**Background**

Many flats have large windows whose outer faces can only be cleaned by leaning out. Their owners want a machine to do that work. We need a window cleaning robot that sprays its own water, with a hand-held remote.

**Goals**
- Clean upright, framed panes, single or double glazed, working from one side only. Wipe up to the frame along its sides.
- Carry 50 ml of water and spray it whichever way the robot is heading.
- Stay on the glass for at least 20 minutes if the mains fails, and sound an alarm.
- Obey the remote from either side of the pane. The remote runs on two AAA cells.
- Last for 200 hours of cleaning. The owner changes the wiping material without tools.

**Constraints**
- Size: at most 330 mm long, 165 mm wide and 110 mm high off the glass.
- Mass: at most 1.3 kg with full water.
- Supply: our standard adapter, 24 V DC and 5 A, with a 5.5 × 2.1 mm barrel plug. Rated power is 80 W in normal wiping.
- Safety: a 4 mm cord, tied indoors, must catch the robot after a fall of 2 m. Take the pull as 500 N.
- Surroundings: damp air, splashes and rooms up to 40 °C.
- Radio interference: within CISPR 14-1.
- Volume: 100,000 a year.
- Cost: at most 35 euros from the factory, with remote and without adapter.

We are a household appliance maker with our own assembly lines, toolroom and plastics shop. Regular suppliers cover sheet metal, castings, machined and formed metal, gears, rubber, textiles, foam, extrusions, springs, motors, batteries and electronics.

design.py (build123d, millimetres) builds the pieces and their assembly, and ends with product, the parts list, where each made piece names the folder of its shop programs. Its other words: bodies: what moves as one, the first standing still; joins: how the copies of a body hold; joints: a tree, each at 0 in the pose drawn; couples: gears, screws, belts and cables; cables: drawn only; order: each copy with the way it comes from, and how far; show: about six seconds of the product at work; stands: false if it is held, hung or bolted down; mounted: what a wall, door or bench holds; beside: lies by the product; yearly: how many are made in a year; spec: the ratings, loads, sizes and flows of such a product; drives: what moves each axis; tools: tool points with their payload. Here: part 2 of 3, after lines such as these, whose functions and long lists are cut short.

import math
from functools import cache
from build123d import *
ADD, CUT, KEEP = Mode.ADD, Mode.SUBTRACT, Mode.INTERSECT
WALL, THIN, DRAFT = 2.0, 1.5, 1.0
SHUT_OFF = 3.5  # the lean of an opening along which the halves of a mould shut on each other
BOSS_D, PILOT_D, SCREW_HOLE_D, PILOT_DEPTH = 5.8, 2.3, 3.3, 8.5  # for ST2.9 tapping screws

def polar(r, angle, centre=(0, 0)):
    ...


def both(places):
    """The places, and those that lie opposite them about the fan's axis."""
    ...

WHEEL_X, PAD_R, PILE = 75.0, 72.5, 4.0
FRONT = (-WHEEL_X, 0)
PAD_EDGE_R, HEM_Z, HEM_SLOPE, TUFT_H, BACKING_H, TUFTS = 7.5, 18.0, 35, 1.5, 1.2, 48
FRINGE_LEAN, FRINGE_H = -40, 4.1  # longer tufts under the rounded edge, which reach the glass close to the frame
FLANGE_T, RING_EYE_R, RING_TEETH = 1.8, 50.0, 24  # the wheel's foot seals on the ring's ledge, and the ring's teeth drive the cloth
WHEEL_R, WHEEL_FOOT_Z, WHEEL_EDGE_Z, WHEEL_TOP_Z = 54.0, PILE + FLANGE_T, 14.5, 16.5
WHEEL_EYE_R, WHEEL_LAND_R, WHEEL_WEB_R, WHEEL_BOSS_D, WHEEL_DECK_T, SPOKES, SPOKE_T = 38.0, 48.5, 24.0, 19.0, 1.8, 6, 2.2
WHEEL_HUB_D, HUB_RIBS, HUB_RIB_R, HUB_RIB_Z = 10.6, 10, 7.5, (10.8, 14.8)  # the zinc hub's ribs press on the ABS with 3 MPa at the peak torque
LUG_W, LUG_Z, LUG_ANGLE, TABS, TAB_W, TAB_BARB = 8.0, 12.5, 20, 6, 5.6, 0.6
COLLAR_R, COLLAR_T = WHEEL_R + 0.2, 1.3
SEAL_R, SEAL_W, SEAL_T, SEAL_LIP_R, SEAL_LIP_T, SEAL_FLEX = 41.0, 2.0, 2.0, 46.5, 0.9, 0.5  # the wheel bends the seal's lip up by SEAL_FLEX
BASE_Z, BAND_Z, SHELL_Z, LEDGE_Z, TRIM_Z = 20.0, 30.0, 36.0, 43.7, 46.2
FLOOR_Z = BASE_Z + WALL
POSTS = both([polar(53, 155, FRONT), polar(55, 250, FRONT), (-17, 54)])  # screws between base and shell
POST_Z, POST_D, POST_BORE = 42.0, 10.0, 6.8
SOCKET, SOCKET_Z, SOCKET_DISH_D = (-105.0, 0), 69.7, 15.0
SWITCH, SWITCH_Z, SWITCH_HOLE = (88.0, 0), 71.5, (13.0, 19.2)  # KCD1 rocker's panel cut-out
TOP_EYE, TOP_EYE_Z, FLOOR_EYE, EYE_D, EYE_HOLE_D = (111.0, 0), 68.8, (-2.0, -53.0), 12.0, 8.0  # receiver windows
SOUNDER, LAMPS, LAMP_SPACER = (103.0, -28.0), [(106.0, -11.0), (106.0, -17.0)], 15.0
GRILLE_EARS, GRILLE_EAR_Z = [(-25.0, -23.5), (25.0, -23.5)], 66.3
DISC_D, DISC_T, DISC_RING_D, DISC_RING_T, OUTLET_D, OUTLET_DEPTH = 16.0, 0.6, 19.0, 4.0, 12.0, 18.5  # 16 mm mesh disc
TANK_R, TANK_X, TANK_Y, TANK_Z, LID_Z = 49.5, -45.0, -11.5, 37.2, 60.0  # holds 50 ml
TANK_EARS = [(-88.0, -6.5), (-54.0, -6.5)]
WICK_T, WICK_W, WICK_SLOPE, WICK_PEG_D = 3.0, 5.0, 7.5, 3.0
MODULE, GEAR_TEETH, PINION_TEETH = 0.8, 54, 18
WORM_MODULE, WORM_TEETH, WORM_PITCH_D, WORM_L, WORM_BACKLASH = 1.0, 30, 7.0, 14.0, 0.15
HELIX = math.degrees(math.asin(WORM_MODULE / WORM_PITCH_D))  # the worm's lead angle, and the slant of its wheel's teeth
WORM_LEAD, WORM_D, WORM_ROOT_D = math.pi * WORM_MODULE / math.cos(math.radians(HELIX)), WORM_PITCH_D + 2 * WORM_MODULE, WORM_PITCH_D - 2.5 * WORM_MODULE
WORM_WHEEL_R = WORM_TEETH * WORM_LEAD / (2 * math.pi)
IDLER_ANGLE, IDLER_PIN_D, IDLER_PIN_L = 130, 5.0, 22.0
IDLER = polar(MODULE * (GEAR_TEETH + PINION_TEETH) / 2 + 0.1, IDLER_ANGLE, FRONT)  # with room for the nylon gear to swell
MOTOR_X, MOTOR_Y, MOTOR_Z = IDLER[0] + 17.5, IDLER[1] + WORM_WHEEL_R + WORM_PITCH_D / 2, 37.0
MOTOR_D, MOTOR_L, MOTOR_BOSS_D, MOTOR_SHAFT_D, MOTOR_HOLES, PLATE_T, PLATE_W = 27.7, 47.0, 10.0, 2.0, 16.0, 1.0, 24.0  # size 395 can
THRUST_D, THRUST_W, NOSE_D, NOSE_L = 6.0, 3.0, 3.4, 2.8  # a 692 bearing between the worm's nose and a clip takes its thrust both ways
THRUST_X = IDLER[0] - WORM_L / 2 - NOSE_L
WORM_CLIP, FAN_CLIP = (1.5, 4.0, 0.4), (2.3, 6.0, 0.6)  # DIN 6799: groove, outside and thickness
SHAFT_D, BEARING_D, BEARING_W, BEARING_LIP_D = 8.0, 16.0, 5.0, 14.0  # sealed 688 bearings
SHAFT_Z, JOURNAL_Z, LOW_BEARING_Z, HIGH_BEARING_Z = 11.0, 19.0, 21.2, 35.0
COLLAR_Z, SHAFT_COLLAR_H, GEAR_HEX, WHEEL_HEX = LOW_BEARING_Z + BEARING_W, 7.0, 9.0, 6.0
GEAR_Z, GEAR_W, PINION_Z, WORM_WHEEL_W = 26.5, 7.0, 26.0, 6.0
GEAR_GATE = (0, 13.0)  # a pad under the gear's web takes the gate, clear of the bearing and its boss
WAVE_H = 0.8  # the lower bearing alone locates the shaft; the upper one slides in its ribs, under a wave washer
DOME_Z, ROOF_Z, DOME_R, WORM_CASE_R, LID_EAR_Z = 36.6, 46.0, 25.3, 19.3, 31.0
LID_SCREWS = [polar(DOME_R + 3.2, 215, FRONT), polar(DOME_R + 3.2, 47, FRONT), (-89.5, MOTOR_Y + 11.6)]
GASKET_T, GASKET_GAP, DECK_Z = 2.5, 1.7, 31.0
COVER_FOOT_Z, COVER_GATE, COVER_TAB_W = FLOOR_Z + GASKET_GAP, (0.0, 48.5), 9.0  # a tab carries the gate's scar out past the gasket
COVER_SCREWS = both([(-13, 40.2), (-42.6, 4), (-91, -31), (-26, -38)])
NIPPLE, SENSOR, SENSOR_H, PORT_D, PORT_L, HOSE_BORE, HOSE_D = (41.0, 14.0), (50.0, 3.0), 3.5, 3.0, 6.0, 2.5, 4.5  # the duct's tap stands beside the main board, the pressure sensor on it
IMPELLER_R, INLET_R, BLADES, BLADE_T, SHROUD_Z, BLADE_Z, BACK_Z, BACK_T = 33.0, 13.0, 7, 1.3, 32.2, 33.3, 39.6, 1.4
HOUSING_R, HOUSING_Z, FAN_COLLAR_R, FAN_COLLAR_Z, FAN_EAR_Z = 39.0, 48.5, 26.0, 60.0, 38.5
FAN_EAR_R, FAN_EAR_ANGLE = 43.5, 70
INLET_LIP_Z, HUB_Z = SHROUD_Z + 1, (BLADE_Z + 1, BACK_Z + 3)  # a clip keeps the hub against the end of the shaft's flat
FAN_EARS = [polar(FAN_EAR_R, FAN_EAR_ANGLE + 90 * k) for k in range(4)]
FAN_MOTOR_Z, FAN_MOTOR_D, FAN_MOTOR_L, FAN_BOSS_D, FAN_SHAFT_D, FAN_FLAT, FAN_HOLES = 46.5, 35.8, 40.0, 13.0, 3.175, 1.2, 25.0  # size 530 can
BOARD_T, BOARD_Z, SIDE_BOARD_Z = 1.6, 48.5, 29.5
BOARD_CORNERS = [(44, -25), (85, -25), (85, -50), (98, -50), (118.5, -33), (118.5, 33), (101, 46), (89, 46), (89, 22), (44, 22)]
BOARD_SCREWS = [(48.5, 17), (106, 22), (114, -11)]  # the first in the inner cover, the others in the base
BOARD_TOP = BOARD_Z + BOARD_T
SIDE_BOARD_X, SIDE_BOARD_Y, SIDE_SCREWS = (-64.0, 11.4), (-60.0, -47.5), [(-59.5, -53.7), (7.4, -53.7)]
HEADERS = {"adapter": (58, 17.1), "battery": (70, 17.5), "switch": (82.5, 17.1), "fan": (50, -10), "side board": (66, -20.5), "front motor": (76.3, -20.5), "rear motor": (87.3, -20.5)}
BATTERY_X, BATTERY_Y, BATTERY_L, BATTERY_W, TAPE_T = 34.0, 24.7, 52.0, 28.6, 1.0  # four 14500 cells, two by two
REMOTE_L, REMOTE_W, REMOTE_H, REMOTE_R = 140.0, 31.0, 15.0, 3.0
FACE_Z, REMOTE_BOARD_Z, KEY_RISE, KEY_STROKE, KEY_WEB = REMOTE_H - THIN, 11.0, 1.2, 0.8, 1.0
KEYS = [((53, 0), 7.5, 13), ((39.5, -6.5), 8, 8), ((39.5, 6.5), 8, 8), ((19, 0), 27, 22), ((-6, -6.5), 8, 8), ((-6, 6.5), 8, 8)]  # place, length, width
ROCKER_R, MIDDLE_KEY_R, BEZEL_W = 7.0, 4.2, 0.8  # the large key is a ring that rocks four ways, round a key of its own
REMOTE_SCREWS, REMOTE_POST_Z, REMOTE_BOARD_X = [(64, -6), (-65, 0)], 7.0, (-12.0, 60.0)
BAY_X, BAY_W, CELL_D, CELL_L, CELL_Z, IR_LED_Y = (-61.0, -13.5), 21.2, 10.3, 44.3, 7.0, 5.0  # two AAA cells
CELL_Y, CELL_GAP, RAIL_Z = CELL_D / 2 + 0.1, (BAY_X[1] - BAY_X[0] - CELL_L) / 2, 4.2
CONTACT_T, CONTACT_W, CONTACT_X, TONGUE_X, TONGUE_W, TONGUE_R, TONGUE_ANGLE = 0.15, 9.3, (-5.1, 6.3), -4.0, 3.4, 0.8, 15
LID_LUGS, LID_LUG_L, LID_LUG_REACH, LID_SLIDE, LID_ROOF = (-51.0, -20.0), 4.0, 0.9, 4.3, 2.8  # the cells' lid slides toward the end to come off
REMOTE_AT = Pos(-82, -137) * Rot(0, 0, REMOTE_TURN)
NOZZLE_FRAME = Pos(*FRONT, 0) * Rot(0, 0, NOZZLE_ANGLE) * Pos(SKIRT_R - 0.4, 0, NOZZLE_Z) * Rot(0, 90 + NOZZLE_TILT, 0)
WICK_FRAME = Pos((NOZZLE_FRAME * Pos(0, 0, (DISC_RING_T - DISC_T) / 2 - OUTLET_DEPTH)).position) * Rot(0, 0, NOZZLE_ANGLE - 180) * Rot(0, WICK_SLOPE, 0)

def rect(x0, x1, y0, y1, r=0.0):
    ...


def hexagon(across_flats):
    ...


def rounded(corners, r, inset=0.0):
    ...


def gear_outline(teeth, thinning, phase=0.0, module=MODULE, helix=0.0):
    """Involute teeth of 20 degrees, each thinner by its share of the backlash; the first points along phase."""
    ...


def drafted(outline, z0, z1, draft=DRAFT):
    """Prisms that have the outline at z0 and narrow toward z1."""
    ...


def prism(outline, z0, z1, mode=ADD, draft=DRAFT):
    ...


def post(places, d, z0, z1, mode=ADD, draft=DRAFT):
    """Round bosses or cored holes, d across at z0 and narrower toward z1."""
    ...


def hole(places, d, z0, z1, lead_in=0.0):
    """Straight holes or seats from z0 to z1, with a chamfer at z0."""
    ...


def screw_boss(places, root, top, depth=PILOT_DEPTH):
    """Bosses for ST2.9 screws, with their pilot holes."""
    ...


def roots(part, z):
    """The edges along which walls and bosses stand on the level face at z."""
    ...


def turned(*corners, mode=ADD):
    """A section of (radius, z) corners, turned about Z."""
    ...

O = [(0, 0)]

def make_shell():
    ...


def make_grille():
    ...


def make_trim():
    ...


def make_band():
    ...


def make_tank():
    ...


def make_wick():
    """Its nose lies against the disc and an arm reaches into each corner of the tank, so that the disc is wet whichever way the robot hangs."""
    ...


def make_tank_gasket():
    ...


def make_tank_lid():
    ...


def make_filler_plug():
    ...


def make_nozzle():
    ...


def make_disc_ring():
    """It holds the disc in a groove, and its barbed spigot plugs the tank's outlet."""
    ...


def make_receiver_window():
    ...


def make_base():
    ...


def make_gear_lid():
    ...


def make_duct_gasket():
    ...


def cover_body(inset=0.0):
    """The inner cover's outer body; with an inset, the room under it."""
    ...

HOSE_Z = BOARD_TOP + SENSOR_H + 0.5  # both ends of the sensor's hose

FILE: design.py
def make_inner_cover():
    with BuildPart() as p:
        add(cover_body())
        x, y = COVER_GATE
        prism(rect(x - COVER_TAB_W / 2, x + COVER_TAB_W / 2, y - 4, y), COVER_FOOT_Z, COVER_FOOT_Z + WALL)
        add(cover_body(WALL), mode=CUT)
        # the fan's inlet, and the pilot of its housing
        post(O, 2 * (HOUSING_R - WALL - 0.15), DECK_Z, DECK_Z + 1.5, draft=5)
        post(O, 2 * (HOUSING_R - WALL - 1.4), DECK_Z + 1.5, DECK_Z, CUT, 0)
        post(O, 2 * (INLET_R - 0.6), DECK_Z, INLET_LIP_Z, draft=0)
        post(O, 2 * (INLET_R - 1.6), DECK_Z - WALL, INLET_LIP_Z, CUT, 2)
        screw_boss(FAN_EARS, DECK_Z - 1, FAN_EAR_Z, 8.3)
        screw_boss(BOARD_SCREWS[:1], DECK_Z - 1, BOARD_Z, 16)
        hole(COVER_SCREWS, SCREW_HOLE_D, DECK_Z, DECK_Z - WALL)
        for x in (BATTERY_X - 1, BATTERY_X + BATTERY_L + 1):
            prism(rect(x - 0.8, x + 0.8, 28, 42), DECK_Z - 1.5, DECK_Z + 9)
        # a standpipe brings the duct's tap up beside the pressure sensor, so that the hose goes on in plain view
        post([NIPPLE], 5.8, DECK_Z, HOSE_Z, draft=0.6)
        post([NIPPLE], PORT_D + 0.3, HOSE_Z, HOSE_Z + PORT_L - 0.5)
        post([NIPPLE], 3.2, DECK_Z - WALL, HOSE_Z - THIN, CUT, 0.6)
        hole([NIPPLE], 1.2, HOSE_Z + PORT_L, HOSE_Z - THIN)
    return p.part


# Wheel drive


def make_worm():
    """About Z, from 0 to its length, with its nose below; a groove's middle lies on +X at half the length."""
    flank = math.tan(math.radians(20))
    half = lambda r: WORM_LEAD / 4 + (r - WORM_PITCH_D / 2) * flank
    root, crest = WORM_ROOT_D / 2, WORM_D / 2 + 0.2
    with BuildPart() as groove:
        with BuildSketch(Plane.XZ):
            Polygon((root, -half(root)), (crest, -half(crest)), (crest, half(crest)), (root, half(root)), align=None)
        sweep(path=Edge.make_helix(WORM_LEAD, WORM_LEAD, WORM_PITCH_D / 2), is_frenet=True)
    with BuildPart() as p:
        bore, r = MOTOR_SHAFT_D / 2, WORM_D / 2
        turned((bore, -NOSE_L), (NOSE_D / 2, -NOSE_L), (NOSE_D / 2, 0), (r - 0.5, 0), (r, 0.5), (r, WORM_L - 0.5), (r - 0.5, WORM_L), (bore + 0.3, WORM_L), (bore, WORM_L - 0.3))
        for k in range(-3, 3):
            add(groove.part.moved(Pos(0, 0, WORM_L / 2 + k * WORM_LEAD)), mode=CUT)
    return p.part


WORM_WHEEL_Z = (MOTOR_Z - WORM_WHEEL_W / 2, MOTOR_Z + WORM_WHEEL_W / 2)


def idler(wheel):
    """The pinion under that wheel, cored out and bored."""
    (low, high), rim = WORM_WHEEL_Z, WORM_WHEEL_R - 3.3 * WORM_MODULE
    with BuildPart() as p:
        prism(gear_outline(PINION_TEETH, 0.06), PINION_Z, low, draft=0)
        add(wheel)
        turned((4.1, low + WALL), (rim - 0.2, low + WALL), (rim, high), (3.95, high), mode=CUT)
        hole(O, IDLER_PIN_D + 0.15, PINION_Z, high, 0.3)
    return p.part


def make_worm_wheel():
    """Its teeth slant by the worm's lead angle, right-handed like the worm."""
    twist = math.degrees(WORM_WHEEL_W * math.tan(math.radians(HELIX)) / WORM_WHEEL_R)
    section = gear_outline(WORM_TEETH, WORM_BACKLASH, 90 - twist / 2, WORM_MODULE, HELIX).face().moved(Pos(0, 0, WORM_WHEEL_Z[0]))
    return idler(Solid.extrude_linear_with_rotation(section, (0, 0, WORM_WHEEL_Z[0]), (0, 0, WORM_WHEEL_W), twist))


def make_output_gear():
    top, rim, web = GEAR_Z + GEAR_W, MODULE * GEAR_TEETH / 2 - 3.3, (GEAR_W - 2.2) / 2
    with BuildPart() as p:
        prism(gear_outline(GEAR_TEETH, 0.08, IDLER_ANGLE), GEAR_Z, top, draft=0)
        turned((7, GEAR_Z), (7.1, GEAR_Z + web), (rim - 0.1, GEAR_Z + web), (rim, GEAR_Z), mode=CUT)
        turned((7, top), (7.1, top - web), (rim - 0.1, top - web), (rim, top), mode=CUT)
        post([GEAR_GATE], 3, GEAR_Z + web, GEAR_Z, draft=5)
        post(O, 14, top, top + 0.8, draft=10)
        post(O, WHEEL_HUB_D, top, HIGH_BEARING_Z, draft=0)  # bears on the inner ring only
        prism(hexagon(GEAR_HEX + 0.1), GEAR_Z, COLLAR_Z + SHAFT_COLLAR_H, CUT, 0)
        hole(O, SHAFT_D + 0.1, GEAR_Z, HIGH_BEARING_Z)
    return p.part


SHAFT_TOP, SHAFT_TAP = HIGH_BEARING_Z + BEARING_W, 7.0


def make_wheel_shaft():
    with BuildPart() as p:
        prism(hexagon(WHEEL_HEX), SHAFT_Z, JOURNAL_Z, draft=0)
        r = SHAFT_D / 2
        turned((0, JOURNAL_Z), (r - 0.4, JOURNAL_Z), (r, JOURNAL_Z + 0.4), (r, SHAFT_TOP - 0.4), (r - 0.4, SHAFT_TOP), (0, SHAFT_TOP))
        prism(hexagon(GEAR_HEX), COLLAR_Z, COLLAR_Z + SHAFT_COLLAR_H, draft=0)
        turned((0, SHAFT_Z), (1.5, SHAFT_Z), (1.5, SHAFT_Z + SHAFT_TAP), (1.25, SHAFT_Z + SHAFT_TAP), (1.25, SHAFT_Z + SHAFT_TAP + 1.5), (0, SHAFT_Z + SHAFT_TAP + 2.25), mode=CUT)  # M3
    return p.part


PLATE_FOOT = MOTOR_Z - FLOOR_Z


def make_motor_plate():
    """It stands on the base's floor and takes the motor's torque."""
    with BuildPart() as p:
        with BuildSketch() as s:
            Rectangle(PLATE_W, PLATE_FOOT, align=(Align.CENTER, Align.MAX))
            fillet(s.vertices().group_by(Axis.Y)[0], 1)
            Circle(PLATE_W / 2)
            Circle(MOTOR_BOSS_D / 2 + 0.05, mode=CUT)
            with Locations((0, MOTOR_HOLES / 2), (0, -MOTOR_HOLES / 2)):
                Circle(1.35, mode=CUT)
        extrude(amount=PLATE_T)
    return p.part


HUB_FOOT_Z = SHAFT_Z - WALL


def hub_body():
    with BuildPart() as p:
        post(O, WHEEL_HUB_D, HUB_RIB_Z[0], HUB_FOOT_Z)
        post(O, WHEEL_HUB_D, HUB_RIB_Z[0], LOW_BEARING_Z, draft=0.6)
        with PolarLocations(0, HUB_RIBS):
            prism(rect(WHEEL_HUB_D / 2 - 1, HUB_RIB_R, -0.9, 0.9), *HUB_RIB_Z)
    return p.part


def make_wheel_hub():
    """The wheel is moulded round it. The screw draws it against the bearing's inner ring, metal on metal."""
    with BuildPart() as p:
        add(hub_body())
        prism(hexagon(WHEEL_HEX + 0.2), JOURNAL_Z, SHAFT_Z - 0.3, CUT, 0.55)  # snug on the shaft at its foot
        hole(O, SHAFT_D + 0.1, LOW_BEARING_Z, JOURNAL_Z - 0.3, 0.3)
        hole(O, 3.4, SHAFT_Z, HUB_FOOT_Z)
    return p.part


def between_spokes(inner, outer, inset):
    """The plan of the gap between two spokes, from the inset off their middles."""
    apex = polar(inset / math.sin(math.pi / SPOKES), 180 / SPOKES)
    with BuildSketch() as s:
        Polygon(apex, polar(2 * outer, 0, apex), polar(2 * outer, 360 / SPOKES, apex), align=None)
        Circle(outer, mode=KEEP)
        Circle(inner, mode=CUT)
    return s.sketch


def make_wheel():
    r, edge, top, boss, corner = WHEEL_R, WHEEL_EDGE_Z, WHEEL_TOP_Z, WHEEL_BOSS_D / 2, WHEEL_DECK_T / 2
    with BuildPart() as bay:
        turned((boss - 0.15, WHEEL_FOOT_Z), (r - 2.1, WHEEL_FOOT_Z), (r - 2.3, edge - WHEEL_DECK_T), (WHEEL_LAND_R - 0.5, top - WHEEL_DECK_T), (boss, top - WHEEL_DECK_T))
        prism(between_spokes(boss - 2, r, SPOKE_T / 2 - 0.2), WHEEL_FOOT_Z, top, KEEP)
        fillet([e for e in bay.edges() if e.center().Z > WHEEL_FOOT_Z + 1], corner)
    with BuildSketch() as window:  # outside the web that spreads the torque from the hub into the spokes
        add(between_spokes(WHEEL_WEB_R, WHEEL_EYE_R, SPOKE_T / 2 + corner + 0.1))
        fillet(window.vertices(), 2)
    with BuildPart() as p:
        turned((0, top), (WHEEL_LAND_R, top), (r - 2, edge), (r, edge), (r - 0.15, WHEEL_FOOT_Z + 0.6), (r - 0.6, WHEEL_FOOT_Z), (r - 2.1, WHEEL_FOOT_Z),
               (r - 2.6, WHEEL_FOOT_Z + 0.5), (boss + 3, WHEEL_FOOT_Z + 0.5), (boss + 0.3, HUB_FOOT_Z), (0, HUB_FOOT_Z))
        with PolarLocations(0, SPOKES):
            add(bay.part, mode=CUT)
            prism(window.sketch, top - WHEEL_DECK_T, top, CUT)
        for turn in (-LUG_ANGLE, LUG_ANGLE):  # lugs that drive the ring
            with PolarLocations(0, TABS, turn):
                prism(rect(r - 1.2, COLLAR_R + COLLAR_T, -LUG_W / 2, LUG_W / 2), edge, LUG_Z, draft=0)
        add(hub_body(), mode=CUT)
    return p.part


BEAD_R = PAD_EDGE_R - PILE  # the ring's rim, round which the cloth is drawn
BEAD_AT = (PAD_R - TUFT_H - PAD_EDGE_R, PAD_EDGE_R)


def about_x(width, *corners):
    """A section of (radius, z) corners, turned about Z until it is width wide at the collar, half on each side of X."""
    span = math.degrees(width / COLLAR_R)
    with BuildPart() as p:
        with BuildSketch(Plane.XZ.rotated((0, 0, -span / 2))):
            Polygon(*corners, align=None)
        revolve(axis=Axis.Z, revolution_arc=span)
    return p.part


def tab_flanks():
    """The wedge in which a snap tab and the window under it lie."""
    half = TAB_W / 2 + (WHEEL_EDGE_Z - PILE) * math.tan(math.radians(SHUT_OFF))
    return drafted(rect(COLLAR_R - 5, COLLAR_R + 5, -half, half), PILE, HEM_Z, SHUT_OFF)


def hook_window():
    """The room under a hook, down through the ledge. Its roof is a ramp of 45 degrees, so that the ring pulls off by hand, with about 45 N."""
    ramp = lambda r: (r, WHEEL_EDGE_Z + 0.2 + WHEEL_R - r)
    tip = WHEEL_R - TAB_BARB
    roof = ramp(tip)[1]
    foot = tip - 0.1 - (roof - PILE) * math.tan(math.radians(SHUT_OFF))
    return about_x(2 * TAB_W, (foot, PILE), (COLLAR_R + 0.2, PILE), ramp(COLLAR_R + 0.06), ramp(tip), (tip - 0.1, roof)) & tab_flanks()


def make_cleaning_ring():
    r, t, hook = COLLAR_R, COLLAR_T, WHEEL_EDGE_Z
    tab = about_x(2 * TAB_W, (WHEEL_R - TAB_BARB, hook), (r + t - 0.1, hook), (r + t - 0.15, hook + 2.6), (r + 0.2, hook + 2.6), (WHEEL_R - TAB_BARB, hook + 1.1)) & tab_flanks()
    slits = drafted(rect(r - 2, r + 3, -TAB_W / 2 - 2.2, TAB_W / 2 + 2.2), hook, WHEEL_FOOT_Z + 0.2) - tab_flanks()
    with BuildPart() as p:
        with BuildSketch(Plane.XZ) as s:
            with BuildLine():
                for radius in (BEAD_R, BEAD_R - FLANGE_T):
                    CenterArc(BEAD_AT, radius, -90, 90)
                Line(polar(BEAD_R, 0, BEAD_AT), polar(BEAD_R - FLANGE_T, 0, BEAD_AT))
                Polyline((BEAD_AT[0], PILE), (RING_EYE_R, PILE), (RING_EYE_R + 0.1, WHEEL_FOOT_Z), (r - 0.1, WHEEL_FOOT_Z), (r + 0.05, hook), (r + t - 0.1, hook), (r + t + 0.1, WHEEL_FOOT_Z), (BEAD_AT[0], WHEEL_FOOT_Z))
            make_face()
            fillet(s.vertices().sort_by_distance((r + t / 2, WHEEL_FOOT_Z))[:2], t / 2)
        revolve(axis=Axis.Z)
        for turn in (-LUG_ANGLE, LUG_ANGLE):
            with PolarLocations(0, TABS, turn):
                prism(rect(r - 2, r + 3, -LUG_W / 2 - 0.15, LUG_W / 2 + 0.15), hook, LUG_Z - 0.3, CUT, 0)
        with PolarLocations(0, TABS):
            add(slits, mode=CUT)
            add(tab)
            add(hook_window(), mode=CUT)
        with PolarLocations(0, RING_TEETH):
            prism(rect(r + 3, BEAD_AT[0] - 1, -0.7, 0.7), PILE, PILE - 0.6, draft=30)
    return p.part


def pile_ring(r, z, lean, high, row):
    """A closed curve round the pad that rises into tufts; each row's tufts stand in the gaps of the row before."""
    points = []
    for k in range(2 * TUFTS + 1):
        turn = math.pi * k / TUFTS
        radius, level = polar(high * ((k + row) % 2) * (0.8 + 0.2 * math.sin(37 * turn + 1.7 * row)), lean, (r, z))
        points.append(Vector(*polar(radius, 180 / TUFTS * (k + 0.2 * math.sin(17 * turn + row))), level))
    way = (points[1] - points[-2]) / 2
    return Wire([Edge.make_spline(points, [way, way], parameters=list(range(len(points))), scale=False)])


def cloth_body(radius, tuft, fringe):
    """All within one face of the cloth: across the glass, round the ring's rim and up to the elastic hem."""
    cone, start = 90 - HEM_SLOPE, polar(radius, 90 - HEM_SLOPE, BEAD_AT)
    slant = (HEM_Z - start[1]) / math.sin(math.radians(HEM_SLOPE))
    rows = [(*polar(radius, lean, BEAD_AT), lean, tuft * share) for lean, share in ((-90, 0), (-65, 0.4), (FRINGE_LEAN, fringe / tuft), (-5, 1), (25, 1), (cone, 0.9))]
    rows += [(*polar(along, 180 - HEM_SLOPE, start), cone, tuft * share) for along, share in ((3.8, 0.6), (7, 0), (slant, 0))]
    rings = [pile_ring(*row, k) for k, row in enumerate(rows)]
    return Solid(Shell([Face(rings[0]), *Shell.make_loft(rings, ruled=True).faces(), Face(rings[-1])])).fix()


def make_cloth():
    with BuildPart() as p:
        add(cloth_body(PAD_EDGE_R, TUFT_H, FRINGE_H))
        add(cloth_body(BEAD_R, BACKING_H, BACKING_H), mode=CUT)
    return p.part


def make_wheel_seal():
    """It is stretched over its spigot. The thin lip points outward, so that the suction lays it on the wheel; with grease it drags 0.06 N m."""
    inner, outer, foot, tip = SEAL_R - 0.3, SEAL_R + SEAL_W, BASE_Z - SEAL_T, WHEEL_TOP_Z - SEAL_FLEX
    with BuildPart() as p:
        turned((inner, BASE_Z), (outer, BASE_Z), (outer, foot + SEAL_LIP_T + 0.2), (SEAL_LIP_R + 0.25, tip + SEAL_LIP_T), (SEAL_LIP_R, tip), (outer - 0.2, foot), (inner, foot))
    return p.part


# Fan


def blade_outline(grow=0.0):
    """One blade, curved backward for a fan that turns anticlockwise."""
    with BuildSketch() as s:
        SlotArc(Edge.make_three_point_arc(polar(INLET_R + 1.8, 0), polar(23.5, -33), polar(IMPELLER_R - 1.1, -58)), BLADE_T + 2 * grow)
    return s.sketch


def make_impeller():
    with BuildPart() as p:
        post(O, 2 * IMPELLER_R + 2, BACK_Z, BACK_Z + BACK_T, draft=0)
        with PolarLocations(0, BLADES):
            prism(blade_outline(), BACK_Z, BLADE_Z)
        post(O, 8, BACK_Z, HUB_Z[0], draft=6)
        fillet(roots(p.part, BACK_Z), BACK_T / 2)
        post(O, 2 * IMPELLER_R, BLADE_Z, BACK_Z + BACK_T, KEEP, 0)  # the roots run out at the rim
        post(O, 7, BACK_Z, HUB_Z[1], draft=2)
        with BuildSketch(Plane.XY.offset(BLADE_Z)):
            Circle(FAN_SHAFT_D / 2 - 0.02)
            add(rect(FAN_FLAT, 3, -2, 2), mode=CUT)
        extrude(amount=10, mode=CUT)
        post(O, FAN_SHAFT_D + 0.6, HUB_Z[1], HUB_Z[1] - 0.6, CUT, 45)
    return p.part


def make_impeller_shroud():
    top = BLADE_Z + 0.3
    with BuildPart() as p:
        turned((INLET_R, SHROUD_Z), (IMPELLER_R, SHROUD_Z), (IMPELLER_R, top), (INLET_R + 0.5, top), (INLET_R, top - 0.5))
        with PolarLocations(0, BLADES):  # grooves in which the blades are welded; the rib that melts is not drawn
            prism(blade_outline(-0.05), top, BLADE_Z, CUT, 0)
    return p.part


def make_fan_housing():
    r, collar, roof, seat = HOUSING_R, FAN_COLLAR_R, HOUSING_Z - WALL, FAN_MOTOR_Z - WALL
    with BuildPart() as p:
        with PolarLocations(0, len(FAN_EARS), FAN_EAR_ANGLE):
            prism(rect(r - 6, FAN_EAR_R + 4.3, -4.3, 4.3, 4.2), DECK_Z, FAN_EAR_Z + WALL)
        post(O, 2 * (r - 1), DECK_Z, HOUSING_Z, CUT, 0)
        with BuildSketch(Plane.XZ) as s:
            Polygon((r - WALL, DECK_Z), (r, DECK_Z), (r - 0.3, HOUSING_Z), (collar, HOUSING_Z), (collar - 0.2, FAN_COLLAR_Z), (collar - 1.7, FAN_COLLAR_Z), (collar - 1.9, roof), (r - WALL - 0.3, roof), align=None)
            for corner, radius in (((r - 0.3, HOUSING_Z), 5), ((r - WALL - 0.3, roof), 3), ((collar, HOUSING_Z), 1.5)):
                fillet(s.vertices().sort_by_distance(corner)[0], radius)
        revolve(axis=Axis.Z)
        post(O, FAN_MOTOR_D + 1, seat, FAN_MOTOR_Z, draft=0)
        with PolarLocations(0, 6, 30):  # vanes that carry the motor's seat and take the swirl out of the air
            prism(rect(FAN_MOTOR_D / 2 - 1, collar + 6, -0.8, 0.8), FAN_MOTOR_Z, seat, draft=0)
            prism(rect(FAN_MOTOR_D / 2 + 0.15, collar - 1, -0.8, 0.8), FAN_MOTOR_Z, FAN_COLLAR_Z - 4)
        hole(O, FAN_BOSS_D + 0.1, FAN_MOTOR_Z, seat, 0.3)
        hole(both([(FAN_HOLES / 2, 0)]), 3.4, seat, FAN_MOTOR_Z)
        post(FAN_EARS, BOSS_D + 0.5, DECK_Z, FAN_EAR_Z, CUT)
        hole(FAN_EARS, SCREW_HOLE_D, FAN_EAR_Z, FAN_EAR_Z + WALL)
    return p.part


# Boards


def make_main_board():
    with BuildPart() as p:
        prism(rounded(BOARD_CORNERS, 1.5), 0, BOARD_T, draft=0)
        hole(BOARD_SCREWS, 3.2, 0, BOARD_T)
    return p.part


def make_side_board():
    with BuildPart() as p:
        prism(rect(*SIDE_BOARD_X, *SIDE_BOARD_Y, 1.5), 0, BOARD_T, draft=0)
        hole(SIDE_SCREWS, 3.2, 0, BOARD_T)
    return p.part


def make_battery_tape():
    with BuildPart() as p:
        prism(rect(1, BATTERY_L - 3, 0, 13, 1), 0, TAPE_T, draft=0)
    return p.part


# Remote


def remote_outline(inset=0.0):
    return rect(inset - REMOTE_L / 2, REMOTE_L / 2 - inset, inset - REMOTE_W / 2, REMOTE_W / 2 - inset, max(REMOTE_R - inset, 0.6))


def key_outlines(grow=0.0):
    with BuildSketch() as s:
        for place, long, wide in KEYS:
            with Locations(place):
                RectangleRounded(long + 2 * grow, wide + 2 * grow, (ROCKER_R if long > 20 else 2.5) + grow)
    return s.sketch


def remote_board_outline():
    return rect(*REMOTE_BOARD_X, -REMOTE_W / 2 + 2.8, REMOTE_W / 2 - 2.8, 1)


REMOTE_PEGS = [(3.5, 10), (47, -9.5)]  # locate board and keypad


def remote_body():
    with BuildPart() as p:
        prism(remote_outline(), FACE_Z, 0, draft=2)
        fillet(p.faces().sort_by(Axis.Z)[0].edges(), 1.5)
    return p.part


def bay_opening():
    """The lid's place in the floor, with the notches through which its lugs go in, and one for its gate's scar."""
    with BuildPart() as p:
        prism(rect(-REMOTE_L / 2 - 1, BAY_X[1] + 0.6, -BAY_W / 2, BAY_W / 2), 0, THIN, draft=0)
        prism(rect(BAY_X[1], BAY_X[1] + 1.1, -2.2, 2.2), 0, THIN, draft=0)
        for x in LID_LUGS:
            reach = BAY_W / 2 + LID_LUG_REACH + 0.2
            prism(rect(x - LID_SLIDE - LID_LUG_L / 2 - 0.2, x - LID_SLIDE + LID_LUG_L / 2 + 0.2, -reach, reach), 0, THIN, draft=0)
    return p.part


def lamp_notch():
    return drafted(rect(REMOTE_L / 2 - 3, REMOTE_L / 2 + 1, IR_LED_Y - 2.2, IR_LED_Y + 2.2), FACE_Z, REMOTE_BOARD_Z - 2.5, SHUT_OFF)


def remote_room():
    """The room inside the case, less its ribs, with their roots and the floor's edge rounded."""
    with BuildPart() as p:
        prism(remote_outline(THIN), FACE_Z, THIN, draft=2)
        for x in (BAY_X[0] - 0.8, BAY_X[1] + 0.8):  # the ends of the cells' bay
            prism(rect(x - 0.8, x + 0.8, -REMOTE_W / 2, REMOTE_W / 2), THIN, FACE_Z, CUT, 0.6)
        for places, reach in (((3.5, 19, 33, 47), 8), ((BAY_X[0] + 19, BAY_X[1] - 19), BAY_W / 2 + 0.05)):  # ribs under the keys, and beside the cells
            for x in places:
                for side in (-1, 1):
                    prism(rect(x - 0.6, x + 0.6, side * reach, side * REMOTE_W / 2), THIN, FACE_Z, CUT, 0.6)
        fillet([e for e in p.edges() if e.center().Z < FACE_Z - 1 and abs(e.center().Y) > 12 or e.center().Z < THIN + 0.1], THIN / 2)
        prism(remote_outline(THIN), FACE_Z, REMOTE_BOARD_Z, draft=2)
    return p.part


def make_remote_case():
    with BuildPart() as p:
        add(remote_body())
        add(remote_room(), mode=CUT)
        prism(rect(1.2 - REMOTE_L / 2, BAY_X[0] - 0.8, -BAY_W / 2 - 1.3, BAY_W / 2 + 1.3), THIN, LID_ROOF)  # the floor steps up over the lid's tail
        for x, way in zip(BAY_X, (1, -1)):  # rails into which the contacts slide
            prism(rect(x - 0.2 * way, x + 1.58 * way, -11.3, 11.3), THIN, RAIL_Z, draft=0.6)
            for y in (-CELL_Y, CELL_Y):
                prism(rect(x, x + 2 * way, y - 3.4, y + 3.4), RAIL_Z, THIN, CUT, 0.6)
            for y, wide in [(0, 2 * CELL_Y + CONTACT_W)] if way > 0 else [(-CELL_Y, CONTACT_W), (CELL_Y, CONTACT_W)]:
                prism(rect(x - 0.04 * way, x + 0.56 * way, y - wide / 2 - 0.12, y + wide / 2 + 0.12), RAIL_Z, CELL_Z + CONTACT_X[0], CUT, 0.6)
        for side in (-1, 1):  # slots for the contacts' leads
            prism(rect(BAY_X[1] - 0.5, BAY_X[1] + 2.2, side * 2.8, side * 6.4), REMOTE_BOARD_Z, CELL_Z, CUT)
        post(REMOTE_PEGS, 2.4, THIN, REMOTE_BOARD_Z, draft=0.6)
        post(REMOTE_PEGS, 1.8, REMOTE_BOARD_Z, FACE_Z - 0.2, draft=0)
        post(REMOTE_SCREWS, 7, THIN, REMOTE_POST_Z)
        post(REMOTE_SCREWS, 4.8, 0, REMOTE_POST_Z - THIN, CUT)
        hole(REMOTE_SCREWS, 2.5, REMOTE_POST_Z, REMOTE_POST_Z - THIN)
        add([bay_opening(), lamp_notch()], mode=CUT)
    return p.part


def make_remote_face():
    with BuildPart() as p:
        prism(remote_outline(), FACE_Z, REMOTE_H, draft=5)
        prism(remote_outline(THIN + 0.15), FACE_Z, FACE_Z - 1.2, draft=0)
        prism(remote_outline(THIN + 1.1), FACE_Z, FACE_Z - 1.2, CUT, 0)
        for x in (BAY_X[0] + 10, BAY_X[1] - 10):  # ribs on the cells
            prism(rect(x - 0.5, x + 0.5, -9, 9), FACE_Z, CELL_Z + CELL_D / 2 + 0.05, draft=0)
        post(REMOTE_SCREWS, 4.6, FACE_Z, REMOTE_POST_Z)
        hole(REMOTE_SCREWS, 1.75, REMOTE_POST_Z, FACE_Z - 0.3, 0.3)
        prism(key_outlines(0.2), FACE_Z, REMOTE_H, CUT, 0)
    return p.part


def key_contacts():
    """The middle of each small key, and the five places under the large one."""
    (x, y), long, wide = KEYS[3]
    return [place for place, length, _ in KEYS if length < 20] + [(x, y), *(polar(wide / 2 - 2 if k % 2 else long / 2 - 3, 90 * k, (x, y)) for k in range(4))]

def make_keypad():
    board, web, middle, bezel = REMOTE_BOARD_Z + 1, FACE_Z - 0.5, [KEYS[3][0]], MIDDLE_KEY_R + KEY_WEB
    ring = make_ring(2 * bezel, 2 * (bezel + BEZEL_W), REMOTE_H - board)
    with BuildPart() as p:
        prism(remote_board_outline(), board, FACE_Z, draft=0)
        prism(key_outlines(), FACE_Z, REMOTE_H + KEY_RISE, draft=0)
        hole(middle, 2 * (bezel + BEZEL_W + KEY_WEB), FACE_Z, REMOTE_H + KEY_RISE)
        post(middle, 2 * MIDDLE_KEY_R, FACE_Z, REMOTE_H + KEY_RISE, draft=0)
        fillet(p.faces().group_by(Axis.Z)[-1].edges(), 0.6)
        prism(key_outlines(KEY_WEB), board, web, CUT, 0)  # thin webs let each key sink until its pill meets the board
        # a bezel stands on the board between the middle key and the ring, so that each has a web of its own
        with Locations((*middle[0], board)):
            add(ring)
        post(key_contacts(), 3.5, web, board + KEY_STROKE, draft=0)  # carbon pills, drawn as part of the mat
        hole(REMOTE_PEGS, 1.9, board, FACE_Z)
    return p.part


def make_remote_board():
    with BuildPart() as p:
        prism(remote_board_outline(), 0, 1, draft=0)
        hole(REMOTE_PEGS, 2, 0, 1)
    return p.part


TONGUE_L = (CELL_GAP - CONTACT_T - TONGUE_R * (1 - math.cos(math.radians(TONGUE_ANGLE)))) / math.sin(math.radians(TONGUE_ANGLE))


def contact_plate(tongues):
    """The plate, with a window round each tongue."""
    with BuildSketch() as s:
        add(rect(*CONTACT_X, min(tongues) - CONTACT_W / 2, max(tongues) + CONTACT_W / 2, 0.6))
        for y in tongues:
            add(rect(TONGUE_X, TONGUE_X + TONGUE_L + 0.9, y - TONGUE_W / 2 - 0.6, y + TONGUE_W / 2 + 0.6, 0.2), mode=CUT)
    return s.sketch


def make_cell_contact(tongues=(0,)):
    """It faces +Z. Each tongue is drawn as the cell holds it, 7.5 degrees flatter than it is bent."""
    centre, turn = (TONGUE_X, CONTACT_T + TONGUE_R), TONGUE_ANGLE - 90
    with BuildPart() as p:
        prism(contact_plate(tongues), 0, CONTACT_T, draft=0)
        for y in tongues:
            with BuildSketch(Plane.XZ.offset(-y)):
                with BuildLine():
                    arcs = [CenterArc(centre, r, -90, TONGUE_ANGLE) for r in (TONGUE_R, TONGUE_R + CONTACT_T)]
                    roots = [polar(r, turn, centre) for r in (TONGUE_R, TONGUE_R + CONTACT_T)]
                    Polyline(roots[0], *(polar(TONGUE_L, TONGUE_ANGLE, root) for root in roots), roots[1])
                    Line(arcs[0] @ 0, arcs[1] @ 0)
                make_face()
            extrude(amount=TONGUE_W / 2, both=True)
    return p.part


def make_bridge_contact():
    return make_cell_contact((-CELL_Y, CELL_Y))


def make_cell_lid():
    y, (screw_x, _) = BAY_W / 2 - 0.15, REMOTE_SCREWS[1]
    with BuildPart() as p:
        add(remote_body())
        prism(rect(-REMOTE_L, BAY_X[1] + 0.45, -y, y), 0, THIN, KEEP, 0)
        for x in LID_LUGS:
            with BuildSketch(Plane.YZ.offset(x)):  # lugs that lie on the case's floor
                for side in (-1, 1):
                    tip = BAY_W / 2 + LID_LUG_REACH
                    Polygon(*[(side * u, z) for u, z in ((y - 1.2, THIN), (y, THIN), (y, THIN + 0.15), (tip, THIN + 0.15), (tip, LID_ROOF), (y - 1.2, LID_ROOF))][::side], align=None)
            extrude(amount=LID_LUG_L / 2, both=True)
        post([(screw_x - 1.2, 0)], 2.2, THIN, THIN + 0.6, draft=45)  # a pip that clicks into the screw's well, as the lid's tail bends
    return p.part


# Bought parts


def make_screw(d, length, tapping=True):
    """Pan head with a cross recess: ISO 7049 if it cuts its own thread, else ISO 7045."""
    head, high = {2.2: (2.1, 1.8), 2.5: (2.5, 2.1), 2.9: (2.75, 2.4), 3: (2.8, 2.4)}[d]
    tip, point = (0.1 * d, 0.8 * d) if tapping else (0.38 * d, 0.12 * d)
    with BuildPart() as p:
        turned((0, -length), (tip, -length), (d / 2, point - length), (d / 2, 0), (head, 0), (head, 0.55 * high), (0.65 * head, high), (0, high))
        for turn in (0, 90):
            with Locations((0, 0, high)):
                Box(head, 0.22 * d, 1.2 * high, rotation=(0, 0, turn), mode=CUT)
    return p.part


def make_ring(inner_d, outer_d, high):
    """A washer, or one ring of a bearing."""
    with BuildPart() as p:
        post(O, outer_d, 0, high, draft=0)
        hole(O, inner_d, 0, high)
    return p.part


def make_idler_pin():
    r = IDLER_PIN_D / 2
    with BuildPart() as p:
        turned((0, 0), (r - 0.4, 0), (r, 0.4), (r, IDLER_PIN_L - 0.4), (r - 0.4, IDLER_PIN_L), (0, IDLER_PIN_L))
    return p.part


def make_can(d, length, boss_d, shaft_d, holes, tap):
    """The fixed part of a brushed motor, its face at z = 0 and its shaft toward +Z."""
    with BuildPart() as p:
        post(O, d, 0, -length, draft=0)
        chamfer(p.edges().filter_by(GeomType.CIRCLE), 0.6)
        post(O, boss_d, 0, 2.5, draft=0)
        post(O, boss_d, -length, -length - 2.5, draft=0)
        with Locations(*((0, y, -length - 1.5) for y in (-0.36 * d, 0.36 * d))):  # the two tags
            Box(2.8, 0.6, 3)
        with PolarLocations(0, 4, 45):  # cooling slots in the end bell
            prism(rect(0.24 * d, 0.3 * d, -3, 3, 0.5), -length, 2 - length, CUT, 0)
        hole(O, d - 7, -6, 6 - length)
        hole(O, shaft_d + 0.06, 2.5, -length - 2.5)
        hole(both([(holes / 2, 0)]), tap, 0, -5)
    return p.part


def make_rotor(d, length, shaft_d, groove, clip, flat=0.0):
    """Its armature and shaft, with a groove for the clip, and a flat for the impeller or a knurl for the worm."""
    groove_d, _, thick = clip
    reach = groove + thick + 0.45 * shaft_d
    with BuildPart() as p:
        post(O, shaft_d, reach, -length - 2.8, draft=0)
        post(O, d - 8, -6.1, 6.1 - length, draft=0)
        turned((groove_d / 2, groove), (shaft_d, groove), (shaft_d, groove + thick + 0.05), (groove_d / 2, groove + thick + 0.05), mode=CUT)
        if flat:
            prism(rect(flat, 3, -2, 2), reach, FAN_MOTOR_Z - HUB_Z[1], CUT, 0)
        else:
            post(O, shaft_d + 0.02, MOTOR_X - IDLER[0] - WORM_L / 2, MOTOR_X - IDLER[0] + WORM_L / 2, draft=0)
    return p.part


def make_clip(groove_d, outer_d, thick):
    with BuildPart() as p:
        add(make_ring(groove_d, outer_d, thick))
        prism(rect(0, outer_d, -0.42 * groove_d, 0.42 * groove_d), 0, thick, CUT, 0)
    return p.part


def make_pressure_sensor():
    with BuildPart() as p:
        prism(rect(-3.5, 3.5, -3.5, 3.5, 0.3), 0, SENSOR_H, draft=0)
        post(O, PORT_D, SENSOR_H, SENSOR_H + PORT_L, draft=0)
        hole(O, 1, SENSOR_H + PORT_L, 1)
    return p.part


def make_sensor_hose():
    """A bow from the standpipe to the sensor; its bore is half a millimetre smaller than their nipples."""
    (start, end), top = (Vector(*at, HOSE_Z) for at in (NIPPLE, SENSOR)), Vector(0, 0, PORT_L + 1)
    with BuildPart() as p:
        with BuildLine() as way:
            Line(start, start + top)
            TangentArc(start + top, end + top, tangent=(0, 0, 1))
            Line(end + top, end)
        with BuildSketch(Plane.XY.shift_origin((*NIPPLE, 0)).offset(HOSE_Z)):
            Circle(HOSE_D / 2)
            Circle(HOSE_BORE / 2, mode=CUT)
        sweep(path=way.line)
    return p.part


def make_receiver():
    """Its holder lifts it from the main board until its lens stands in the window."""
    head = TOP_EYE_Z - WALL - 0.4 - BOARD_TOP
    with BuildPart() as p:
        prism(rect(-2.5, 2.5, -3.7, 3.7, 0.5), 0, head, draft=0)
        with Locations((0, 0, head)):
            Sphere(2)
    return p.part


def make_status_lamp():
    z = LAMP_SPACER
    with BuildPart() as p:
        turned((0, 0), (2.2, 0), (2.2, z), (1.9, z), (1.9, z + 1), (1.5, z + 1), (1.5, z + 3.7), (1.1, z + 4.7), (0, z + 5.2))
    return p.part


def make_battery():
    with BuildPart() as p:
        with BuildSketch(Plane.YZ):
            RectangleRounded(BATTERY_W, BATTERY_W, 7.1, align=Align.MIN)
        extrude(amount=BATTERY_L)
        fillet(p.faces().filter_by(Axis.X).edges(), 1)
    return p.part


def make_socket():
    """5.5 x 2.1 barrel socket; its M8 x 0.75 collar also takes the plug's lock ring."""
    with BuildPart() as p:
        turned((0, 5), (1.05, 5), (1.05, -2), (2.85, -2), (2.85, 7), (3.6, 7), (4, 6.6), (4, 0), (5.2, 0), (5.2, -4), (3.5, -4), (3.5, -7), (0, -7))
        with Locations(*((0, y, -8.5) for y in (-2, 2))):
            Box(2.4, 0.5, 3)
    return p.part


def make_socket_nut():
    with BuildPart() as p:
        turned((4, 0), (5.5, 0), (5.5, 1.2), (5.1, 1.6), (4, 1.6))
        with PolarLocations(5.5, 2):
            Box(1.4, 1.2, 4, mode=CUT)
    return p.part


def make_switch():
    with BuildPart() as p:
        prism(rect(-7.5, 7.5, -10.5, 10.5, 0.5), 0, 2, draft=0)
        prism(rect(-6.35, 6.35, -9.5, 9.5), 0, -11, draft=0)
        with Locations(*((0, y, -14) for y in (-3.5, 3.5))):
            Box(4.8, 0.8, 6)
        with BuildSketch(Plane.YZ):
            Polygon((-8.3, 2), (8.3, 2), (8.3, 5), (0, 3.1), (-8.3, 3), align=None)
            for side in (-1, 1):  # its catches
                Polygon(*[(side * y, z) for y, z in ((9.5, -WALL - 0.05), (9.5, -7), (10.1, -WALL - 0.5), (10.1, -WALL - 0.05))][::side], align=None)
        extrude(amount=5, both=True)
    return p.part


def make_spray_disc():
    with BuildPart() as p:
        turned((0, -DISC_T / 2), (DISC_D / 2, -DISC_T / 2), (DISC_D / 2, DISC_T / 2), (4, DISC_T / 2), (4, -0.1), (1.8, -0.1), (0, 0.4))
    return p.part


def make_cell():
    r = CELL_D / 2
    with BuildPart() as p:
        turned((0, 0), (r - 0.4, 0), (r, 0.5), (r, CELL_L - 1.7), (r - 0.4, CELL_L - 1.2), (1.85, CELL_L - 1.2), (1.85, CELL_L), (0, CELL_L))
    return p.part


def make_ir_lamp():
    with BuildPart() as p:
        turned((0, 0), (1.9, 0), (1.9, 1), (1.5, 1), (1.5, 3.7), (1.1, 4.7), (0, 5.2))
        with Locations((0, 0, -2)):
            Box(0.5, 3, 4)
    return p.part


def copies(name, count, first=1):
    return [f"{name}-{k}" for k in range(first, first + count)]


if __name__ == "__main__":
    ends = [Rot(0, 0, 0), Rot(0, 0, 180)]  # the front drive and the rear one
    axes = [end * Pos(*FRONT) for end in ends]
    motors = [end * Pos(MOTOR_X, MOTOR_Y, MOTOR_Z) * Rot(0, -90, 0) for end in ends]
    fan = Pos(0, 0, FAN_MOTOR_Z) * Rot(180, 0, 0)
    over = Rot(180, 0, 0)
    outlet = NOZZLE_FRAME * Pos(0, 0, -OUTLET_DEPTH)
    screw, face_screw, m3_screw, small_screw = make_screw(2.9, 9.5), make_screw(2.5, 4, False), make_screw(3, 6, False), make_screw(2.2, 6.5)
    inner_ring, outer_ring = make_ring(SHAFT_D, 10.6, BEARING_W), make_ring(10.7, BEARING_D, BEARING_W)
    bearings = [axis * Pos(0, 0, z) for z in (LOW_BEARING_Z, HIGH_BEARING_Z) for axis in axes]
    grille, window, worm, worm_wheel, gear, shaft = make_grille(), make_receiver_window(), make_worm(), make_worm_wheel(), make_output_gear(), make_wheel_shaft()
    wheel, ring, cloth, seal, plate, cell = make_wheel(), make_cleaning_ring(), make_cloth(), make_wheel_seal(), make_motor_plate(), make_cell()
    can, rotor = make_can(MOTOR_D, MOTOR_L, MOTOR_BOSS_D, MOTOR_SHAFT_D, MOTOR_HOLES, 2.5), make_rotor(MOTOR_D, MOTOR_L, MOTOR_SHAFT_D, MOTOR_X - THRUST_X + THRUST_W, WORM_CLIP)
    pin, lid, hub, washer, wave = make_idler_pin(), make_gear_lid(), make_wheel_hub(), make_ring(3.2, 7, 0.5), make_ring(12.5, BEARING_D - 0.3, WAVE_H)
    thrust_inner, thrust_outer, worm_clip = make_ring(MOTOR_SHAFT_D, 4.1, THRUST_W), make_ring(4.2, THRUST_D, THRUST_W), make_clip(*WORM_CLIP)
    worm_ends, lamp = [at * Pos(0, 0, MOTOR_X - THRUST_X) for at in motors], make_status_lamp()
    fore, aft = Rot(0, 90, 0), Rot(0, -90, 0)
    assembly = Compound(children=[
        Pos() * make_base(),  # Base-1
        Pos() * make_band(),  # Band-1
        Pos() * make_shell(),  # Shell-1
        Pos() * make_trim(),  # Trim-1
        *[end * grille for end in ends],  # Grille
        Pos() * make_tank(),  # Tank-1
        Pos() * make_tank_lid(),  # Tank lid-1
        WICK_FRAME * Pos(0, 0, -WICK_T / 2) * make_wick(),  # Wick-1
        Pos(0, 0, LID_Z + THIN) * make_tank_gasket(),  # Tank gasket-1
        Pos() * make_filler_plug(),  # Filler plug-1
        NOZZLE_FRAME * make_nozzle(),  # Nozzle-1
        outlet * make_disc_ring(),  # Disc ring-1
        outlet * Pos(0, 0, DISC_RING_T / 2) * make_spray_disc(),  # Spray disc-1
        Pos(*SOCKET, SOCKET_Z - WALL) * make_socket(),  # Power socket-1
        Pos(*SOCKET, SOCKET_Z) * make_socket_nut(),  # Socket nut-1
        Pos(*SWITCH, SWITCH_Z) * make_switch(),  # Rocker switch-1
        Pos(*TOP_EYE, TOP_EYE_Z) * window,  # Receiver window-1
        Pos(*FLOOR_EYE, BASE_Z) * over * window,  # Receiver window-2
        Pos(0, 0, FLOOR_Z) * make_duct_gasket(),  # Duct gasket-1
        Pos() * make_inner_cover(),  # Inner cover-1
        *[end * lid for end in ends],  # Gear lid
        *[at * can for at in motors],  # Drive motor
        *[at * rotor for at in motors],  # Drive rotor
        *[at * Rot(0, 0, -90) * plate for at in motors],  # Motor plate
        *[at * Pos(x, 0, PLATE_T) * face_screw for at in motors for x in (-MOTOR_HOLES / 2, MOTOR_HOLES / 2)],  # Motor screw
        *[at * Pos(0, 0, MOTOR_X - IDLER[0] + WORM_L / 2) * Rot(0, 0, -90) * over * worm for at in motors],  # Worm
        *[at * thrust_outer for at in worm_ends],  # Worm bearing outer
        *[at * thrust_inner for at in worm_ends],  # Worm bearing inner
        *[at * Pos(0, 0, THRUST_W) * worm_clip for at in worm_ends],  # Worm clip
        *[end * Pos(*IDLER, FLOOR_Z - 0.5) * pin for end in ends],  # Idler pin
        *[end * Pos(*IDLER) * worm_wheel for end in ends],  # Worm wheel
        *[axis * gear for axis in axes],  # Output gear
        *[axis * shaft for axis in axes],  # Wheel shaft
        *[at * outer_ring for at in bearings],  # Bearing outer
        *[at * inner_ring for at in bearings],  # Bearing inner
        *[axis * Pos(0, 0, HIGH_BEARING_Z + BEARING_W) * wave for axis in axes],  # Wave washer
        *[axis * seal for axis in axes],  # Wheel seal
        *[axis * hub for axis in axes],  # Wheel hub
        *[axis * wheel for axis in axes],  # Wheel
        *[axis * Pos(0, 0, HUB_FOOT_Z) * over * washer for axis in axes],  # Wheel washer
        *[axis * Pos(0, 0, HUB_FOOT_Z - 0.5) * over * make_screw(3, 8, False) for axis in axes],  # Wheel screw
        *[axis * ring for axis in axes],  # Cleaning ring
        *[axis * cloth for axis in axes],  # Cloth
        Pos() * make_fan_housing(),  # Fan housing-1
        fan * make_can(FAN_MOTOR_D, FAN_MOTOR_L, FAN_BOSS_D, FAN_SHAFT_D, FAN_HOLES, 3),  # Fan motor-1
        fan * make_rotor(FAN_MOTOR_D, FAN_MOTOR_L, FAN_SHAFT_D, FAN_MOTOR_Z - HUB_Z[0], FAN_CLIP, FAN_FLAT),  # Fan rotor-1
        *[fan * Pos(x, 0, WALL) * m3_screw for x in (-FAN_HOLES / 2, FAN_HOLES / 2)],  # Fan screw
        Pos() * make_impeller(),  # Impeller-1
        Pos() * make_impeller_shroud(),  # Impeller shroud-1
        Pos(0, 0, HUB_Z[0]) * over * make_clip(*FAN_CLIP),  # Impeller clip-1
        Pos() * make_sensor_hose(),  # Sensor hose-1
        Pos(0, 0, BOARD_Z) * make_main_board(),  # Main board-1
        Pos(*SENSOR, BOARD_TOP) * make_pressure_sensor(),  # Pressure sensor-1
        Pos(*TOP_EYE, BOARD_TOP) * make_receiver(),  # Infrared receiver-1
        Pos(*LAMPS[0], BOARD_TOP) * lamp,  # Red lamp-1
        Pos(*LAMPS[1], BOARD_TOP) * lamp,  # Blue lamp-1
        Pos(0, 0, SIDE_BOARD_Z) * make_side_board(),  # Side board-1
        Pos(BATTERY_X, BATTERY_Y + 7.3, DECK_Z) * make_battery_tape(),  # Battery tape-1
        Pos(BATTERY_X, BATTERY_Y, DECK_Z + TAPE_T) * make_battery(),  # Battery-1
        *[Pos(*at, DECK_Z) * screw for at in COVER_SCREWS],  # Cover screw
        *[Pos(*at, LID_EAR_Z) * screw for at in both(LID_SCREWS)],  # Lid screw
        *[Pos(*at, FAN_EAR_Z + WALL) * screw for at in FAN_EARS],  # Housing screw
        *[Pos(*at, z + BOARD_T) * screw for places, z in ((BOARD_SCREWS, BOARD_Z), (SIDE_SCREWS, SIDE_BOARD_Z)) for at in places],  # Board screw
        *[Pos(*at, LID_Z) * over * screw for at in TANK_EARS],  # Tank screw
        *[Pos(*at, GRILLE_EAR_Z - 2.15) * over * screw for at in both(GRILLE_EARS)],  # Grille screw
        *[Pos(*at, POST_Z - WALL) * over * screw for at in POSTS],  # Shell screw
        REMOTE_AT * make_remote_case(),  # Remote case-1
        REMOTE_AT * make_remote_face(),  # Remote face-1
        REMOTE_AT * make_keypad(),  # Keypad-1
        REMOTE_AT * Pos(0, 0, REMOTE_BOARD_Z) * make_remote_board(),  # Remote board-1
        REMOTE_AT * Pos(REMOTE_BOARD_X[1] + 1.5, IR_LED_Y, REMOTE_BOARD_Z - 0.25) * fore * make_ir_lamp(),  # Infrared lamp-1
        REMOTE_AT * make_cell_lid(),  # Cell lid-1
        REMOTE_AT * Pos(BAY_X[0], 0, CELL_Z) * ends[1] * aft * make_bridge_contact(),  # Bridge contact-1
        *[REMOTE_AT * Pos(BAY_X[1], y, CELL_Z) * aft * make_cell_contact() for y in (CELL_Y, -CELL_Y)],  # Cell contact
        REMOTE_AT * Pos(BAY_X[0] + CELL_GAP, CELL_Y, CELL_Z) * fore * cell,  # Cell-1
        REMOTE_AT * Pos(BAY_X[1] - CELL_GAP, -CELL_Y, CELL_Z) * aft * cell,  # Cell-2
        *[REMOTE_AT * Pos(*at, REMOTE_POST_Z - THIN) * over * small_screw for at in REMOTE_SCREWS],  # Remote screw
    ])


def made(name, material, finish, **more):
    return {name: {"folder": name.lower().replace(" ", "_"), "material": material, "finish": finish, **more}}


def tapped(d, pitch, places, z0, z1, male=False):
    return [{"male": male, "d": d, "pitch": pitch, "from": [x, y, z0], "to": [x, y, z1]} for x, y in places]


def put(*names, way=(0, 0, 1), travel=70, **more):
    return {"put": [n for name in names for n in ([name] if isinstance(name, str) else name)], "from": list(way), "travel": travel, **more}


def turned_half(k, *point):
    """A place or direction of the front drive (k = 1), or the same of the rear one (k = 2)."""
    return [point[0] * (3 - 2 * k), point[1] * (3 - 2 * k), point[2]]


def wire(d, colour, corners, on):
    """A lead from corner to corner, which it takes at a radius of 3.3 diameters."""
    points = [Vector(corner) for corner in corners]
    ways = [(b - a).normalized() for a, b in zip(points, points[1:])]
    through = [(points[0], ways[0])]
    for corner, before, after in zip(points[1:], ways, ways[1:]):
        back = 3.3 * d * math.tan(math.radians(before.get_angle(after)) / 2)
        through += [(corner - before * back, before), (corner + after * back, after)]
    through.append((points[-1], ways[-1]))
    return {"d": d, "finish": f"{colour} plastic", "through": [[on, [round(v, 2) for v in at], [round(v, 3) for v in way]] for at, way in through]}


def bundle(d, colours, *corners, at=Location(), on="body"):
    """Leads side by side. Each corner is their middle and the step from one to the next; colours says how many steps out each lies."""
    return [wire(d, colour, [(at * Pos(Vector(middle) + Vector(step) * out)).position for middle, step in corners], on) for colour, out in colours.items()]


def pair(d, *corners, **place):
    return bundle(d, {"red": 1, "black": -1}, *corners, **place)


def into(header, high, offset):
    """The last two corners: over a header of the main board, and down into it."""
    return ((*HEADERS[header], high), offset), ((*HEADERS[header], BOARD_TOP + PLUGGED), offset)


def motor_leads(k):
    """From a drive motor's tags, which stand in the open, up past its end."""
    corners = [(MOTOR_Z + 0.8, 0.36 * MOTOR_D), (47, 0.36 * MOTOR_D), (57, 0.65)]
    return [(turned_half(k, MOTOR_X + MOTOR_L + 2, MOTOR_Y, z), (0, half, 0)) for z, half in corners]


BELOW, SPRAY = (0, 0, -1), list(Plane(NOZZLE_FRAME).z_dir)
PLUGGED, ON_DISC = 3.0, NOZZLE_FRAME * Pos(0, 0, DISC_RING_T / 2 + 0.7 - OUTLET_DEPTH)
ENDS = {1: "front", 2: "rear"}
ON_BOARD = ("Pressure sensor", "Infrared receiver", "Red lamp", "Blue lamp")
CHASSIS = {
    1: ("Base", "Band", "Shell", "Trim", "Tank", "Tank lid", "Wick", "Tank gasket", "Filler plug", "Nozzle", "Disc ring", "Spray disc", "Power socket", "Socket nut", "Rocker switch",
        "Duct gasket", "Inner cover", "Fan housing", "Fan motor", "Sensor hose", "Main board", *ON_BOARD, "Side board", "Battery tape", "Battery"),
    2: ("Grille", "Receiver window", "Gear lid", "Drive motor", "Motor plate", "Worm bearing outer", "Idler pin", "Wave washer", "Wheel seal", "Fan screw", "Tank screw"),
    4: ("Motor screw", "Bearing outer", "Housing screw", "Grille screw"),
    len(BOARD_SCREWS + SIDE_SCREWS): ("Board screw",), len(POSTS): ("Shell screw", "Lid screw"), len(COVER_SCREWS): ("Cover screw",),
}
WHITE, BLACK = "#eef0f6 plastic", "#1c1c1e plastic"
DRIVE_MOTOR = "brushed DC motor RS-395, 24 V, 6300 rpm at 25 mN m, 1 A, with knurled and grooved 2 mm shaft, suppressed by a varistor ring and 4.7 nF from each brush to the can"
FAN_MOTOR = "brushed DC fan motor RS-530, 18 V 54 W, 23000 rpm, with flat and clip groove, suppressed by a varistor ring and 4.7 nF from each brush to the can"
WORM_BEARING = "ball bearing 692ZZ, 2 x 6 x 3"
PEAK_TORQUE = 1.6

product = {
    "name": "Twin-disc window cleaning robot with water spray",
    "yearly": 100000,
    "pieces": {
        **made("Base", "ABS", BLACK),
        **made("Band", "ABS", "#d6d43c plastic"),
        **made("Shell", "ABS", WHITE),
        **made("Trim", "ABS", "#a9abb2 plastic"),
        **made("Grille", "ABS", "#c4c6ce plastic"),
        **made("Tank", "PC", "#6db8f2 plastic"),
        **made("Tank lid", "PC", "#6db8f2 plastic"),
        **made("Wick", "felt", "white felt"),  # polyester wicking felt
        **made("Tank gasket", "foam", "dark grey foam"),  # closed-cell
        **made("Filler plug", "silicone", "#333335 rubber"),
        **made("Nozzle", "ABS", WHITE),
        **made("Disc ring", "silicone", "white rubber"),
        **made("Receiver window", "PC", "#3a2630 plastic"),
        **made("Duct gasket", "foam", "dark grey foam"),
        **made("Inner cover", "ABS", BLACK),
        **made("Gear lid", "ABS", BLACK),
        **made("Motor plate", "galvanised steel DX51D", "zinc steel"),
        **made("Worm", "brass C360", "brass"),
        **made("Worm wheel", "acetal (POM)", "white plastic"),
        **made("Output gear", "PA6", "#e6dfc8 plastic"),
        **made("Wheel shaft", "cold-heading steel C10C", "zinc steel", threads=tapped(3, 0.5, O, SHAFT_Z, SHAFT_Z + SHAFT_TAP)),
        **made("Wheel seal", "rubber EPDM", "black rubber"),
        **made("Wheel hub", "zinc", "zinc"),
        **made("Wheel", "ABS", BLACK),
        **made("Cleaning ring", "ABS", BLACK),
        **made("Cloth", "fabric", "#a2968e fabric"),
        **made("Fan housing", "ABS", BLACK),
        **made("Impeller", "PA6-GF30", "dark grey plastic"),
        **made("Impeller shroud", "PA6-GF30", "dark grey plastic"),
        **made("Main board", "FR4", "green"),
        **made("Side board", "FR4", "green"),
        **made("Battery tape", "foam", "dark grey foam"),
        **made("Remote case", "ABS", BLACK),
        **made("Remote face", "ABS", "#f2f2f2 plastic"),
        **made("Keypad", "silicone", "black rubber"),
        **made("Remote board", "FR4", "green"),
        **made("Cell lid", "ABS", BLACK),
        **made("Cell contact", "stainless spring steel 301", "nickel", flexible=True),
        **made("Bridge contact", "stainless spring steel 301", "nickel", flexible=True),
        "Drive motor": {"bought": DRIVE_MOTOR, "finish": "zinc steel", "material": "steel", "grams": 60, "threads": tapped(2.5, 0.45, both([(MOTOR_HOLES / 2, 0)]), 0, -5)},
        "Drive rotor": {"bought": DRIVE_MOTOR, "finish": "steel", "material": "steel", "grams": 35},
        "Fan motor": {"bought": FAN_MOTOR, "finish": "zinc steel", "material": "steel", "grams": 90, "threads": tapped(3, 0.5, both([(FAN_HOLES / 2, 0)]), 0, -5)},
        "Fan rotor": {"bought": FAN_MOTOR, "finish": "steel", "material": "steel", "grams": 45},
        "Worm bearing outer": {"bought": WORM_BEARING, "finish": "steel", "material": "steel", "grams": 0.25},
        "Worm bearing inner": {"bought": WORM_BEARING, "finish": "steel", "material": "steel", "grams": 0.15},
        "Worm clip": {"bought": "DIN6799 1.5"},
        "Idler pin": {"bought": "ISO2338 5x22"},
        "Bearing outer": {"bought": "BEARING 688"},  # with rubber seals, which keep the gear case tight; balls and seals are not drawn
        "Bearing inner": {"bought": "BEARING 688"},
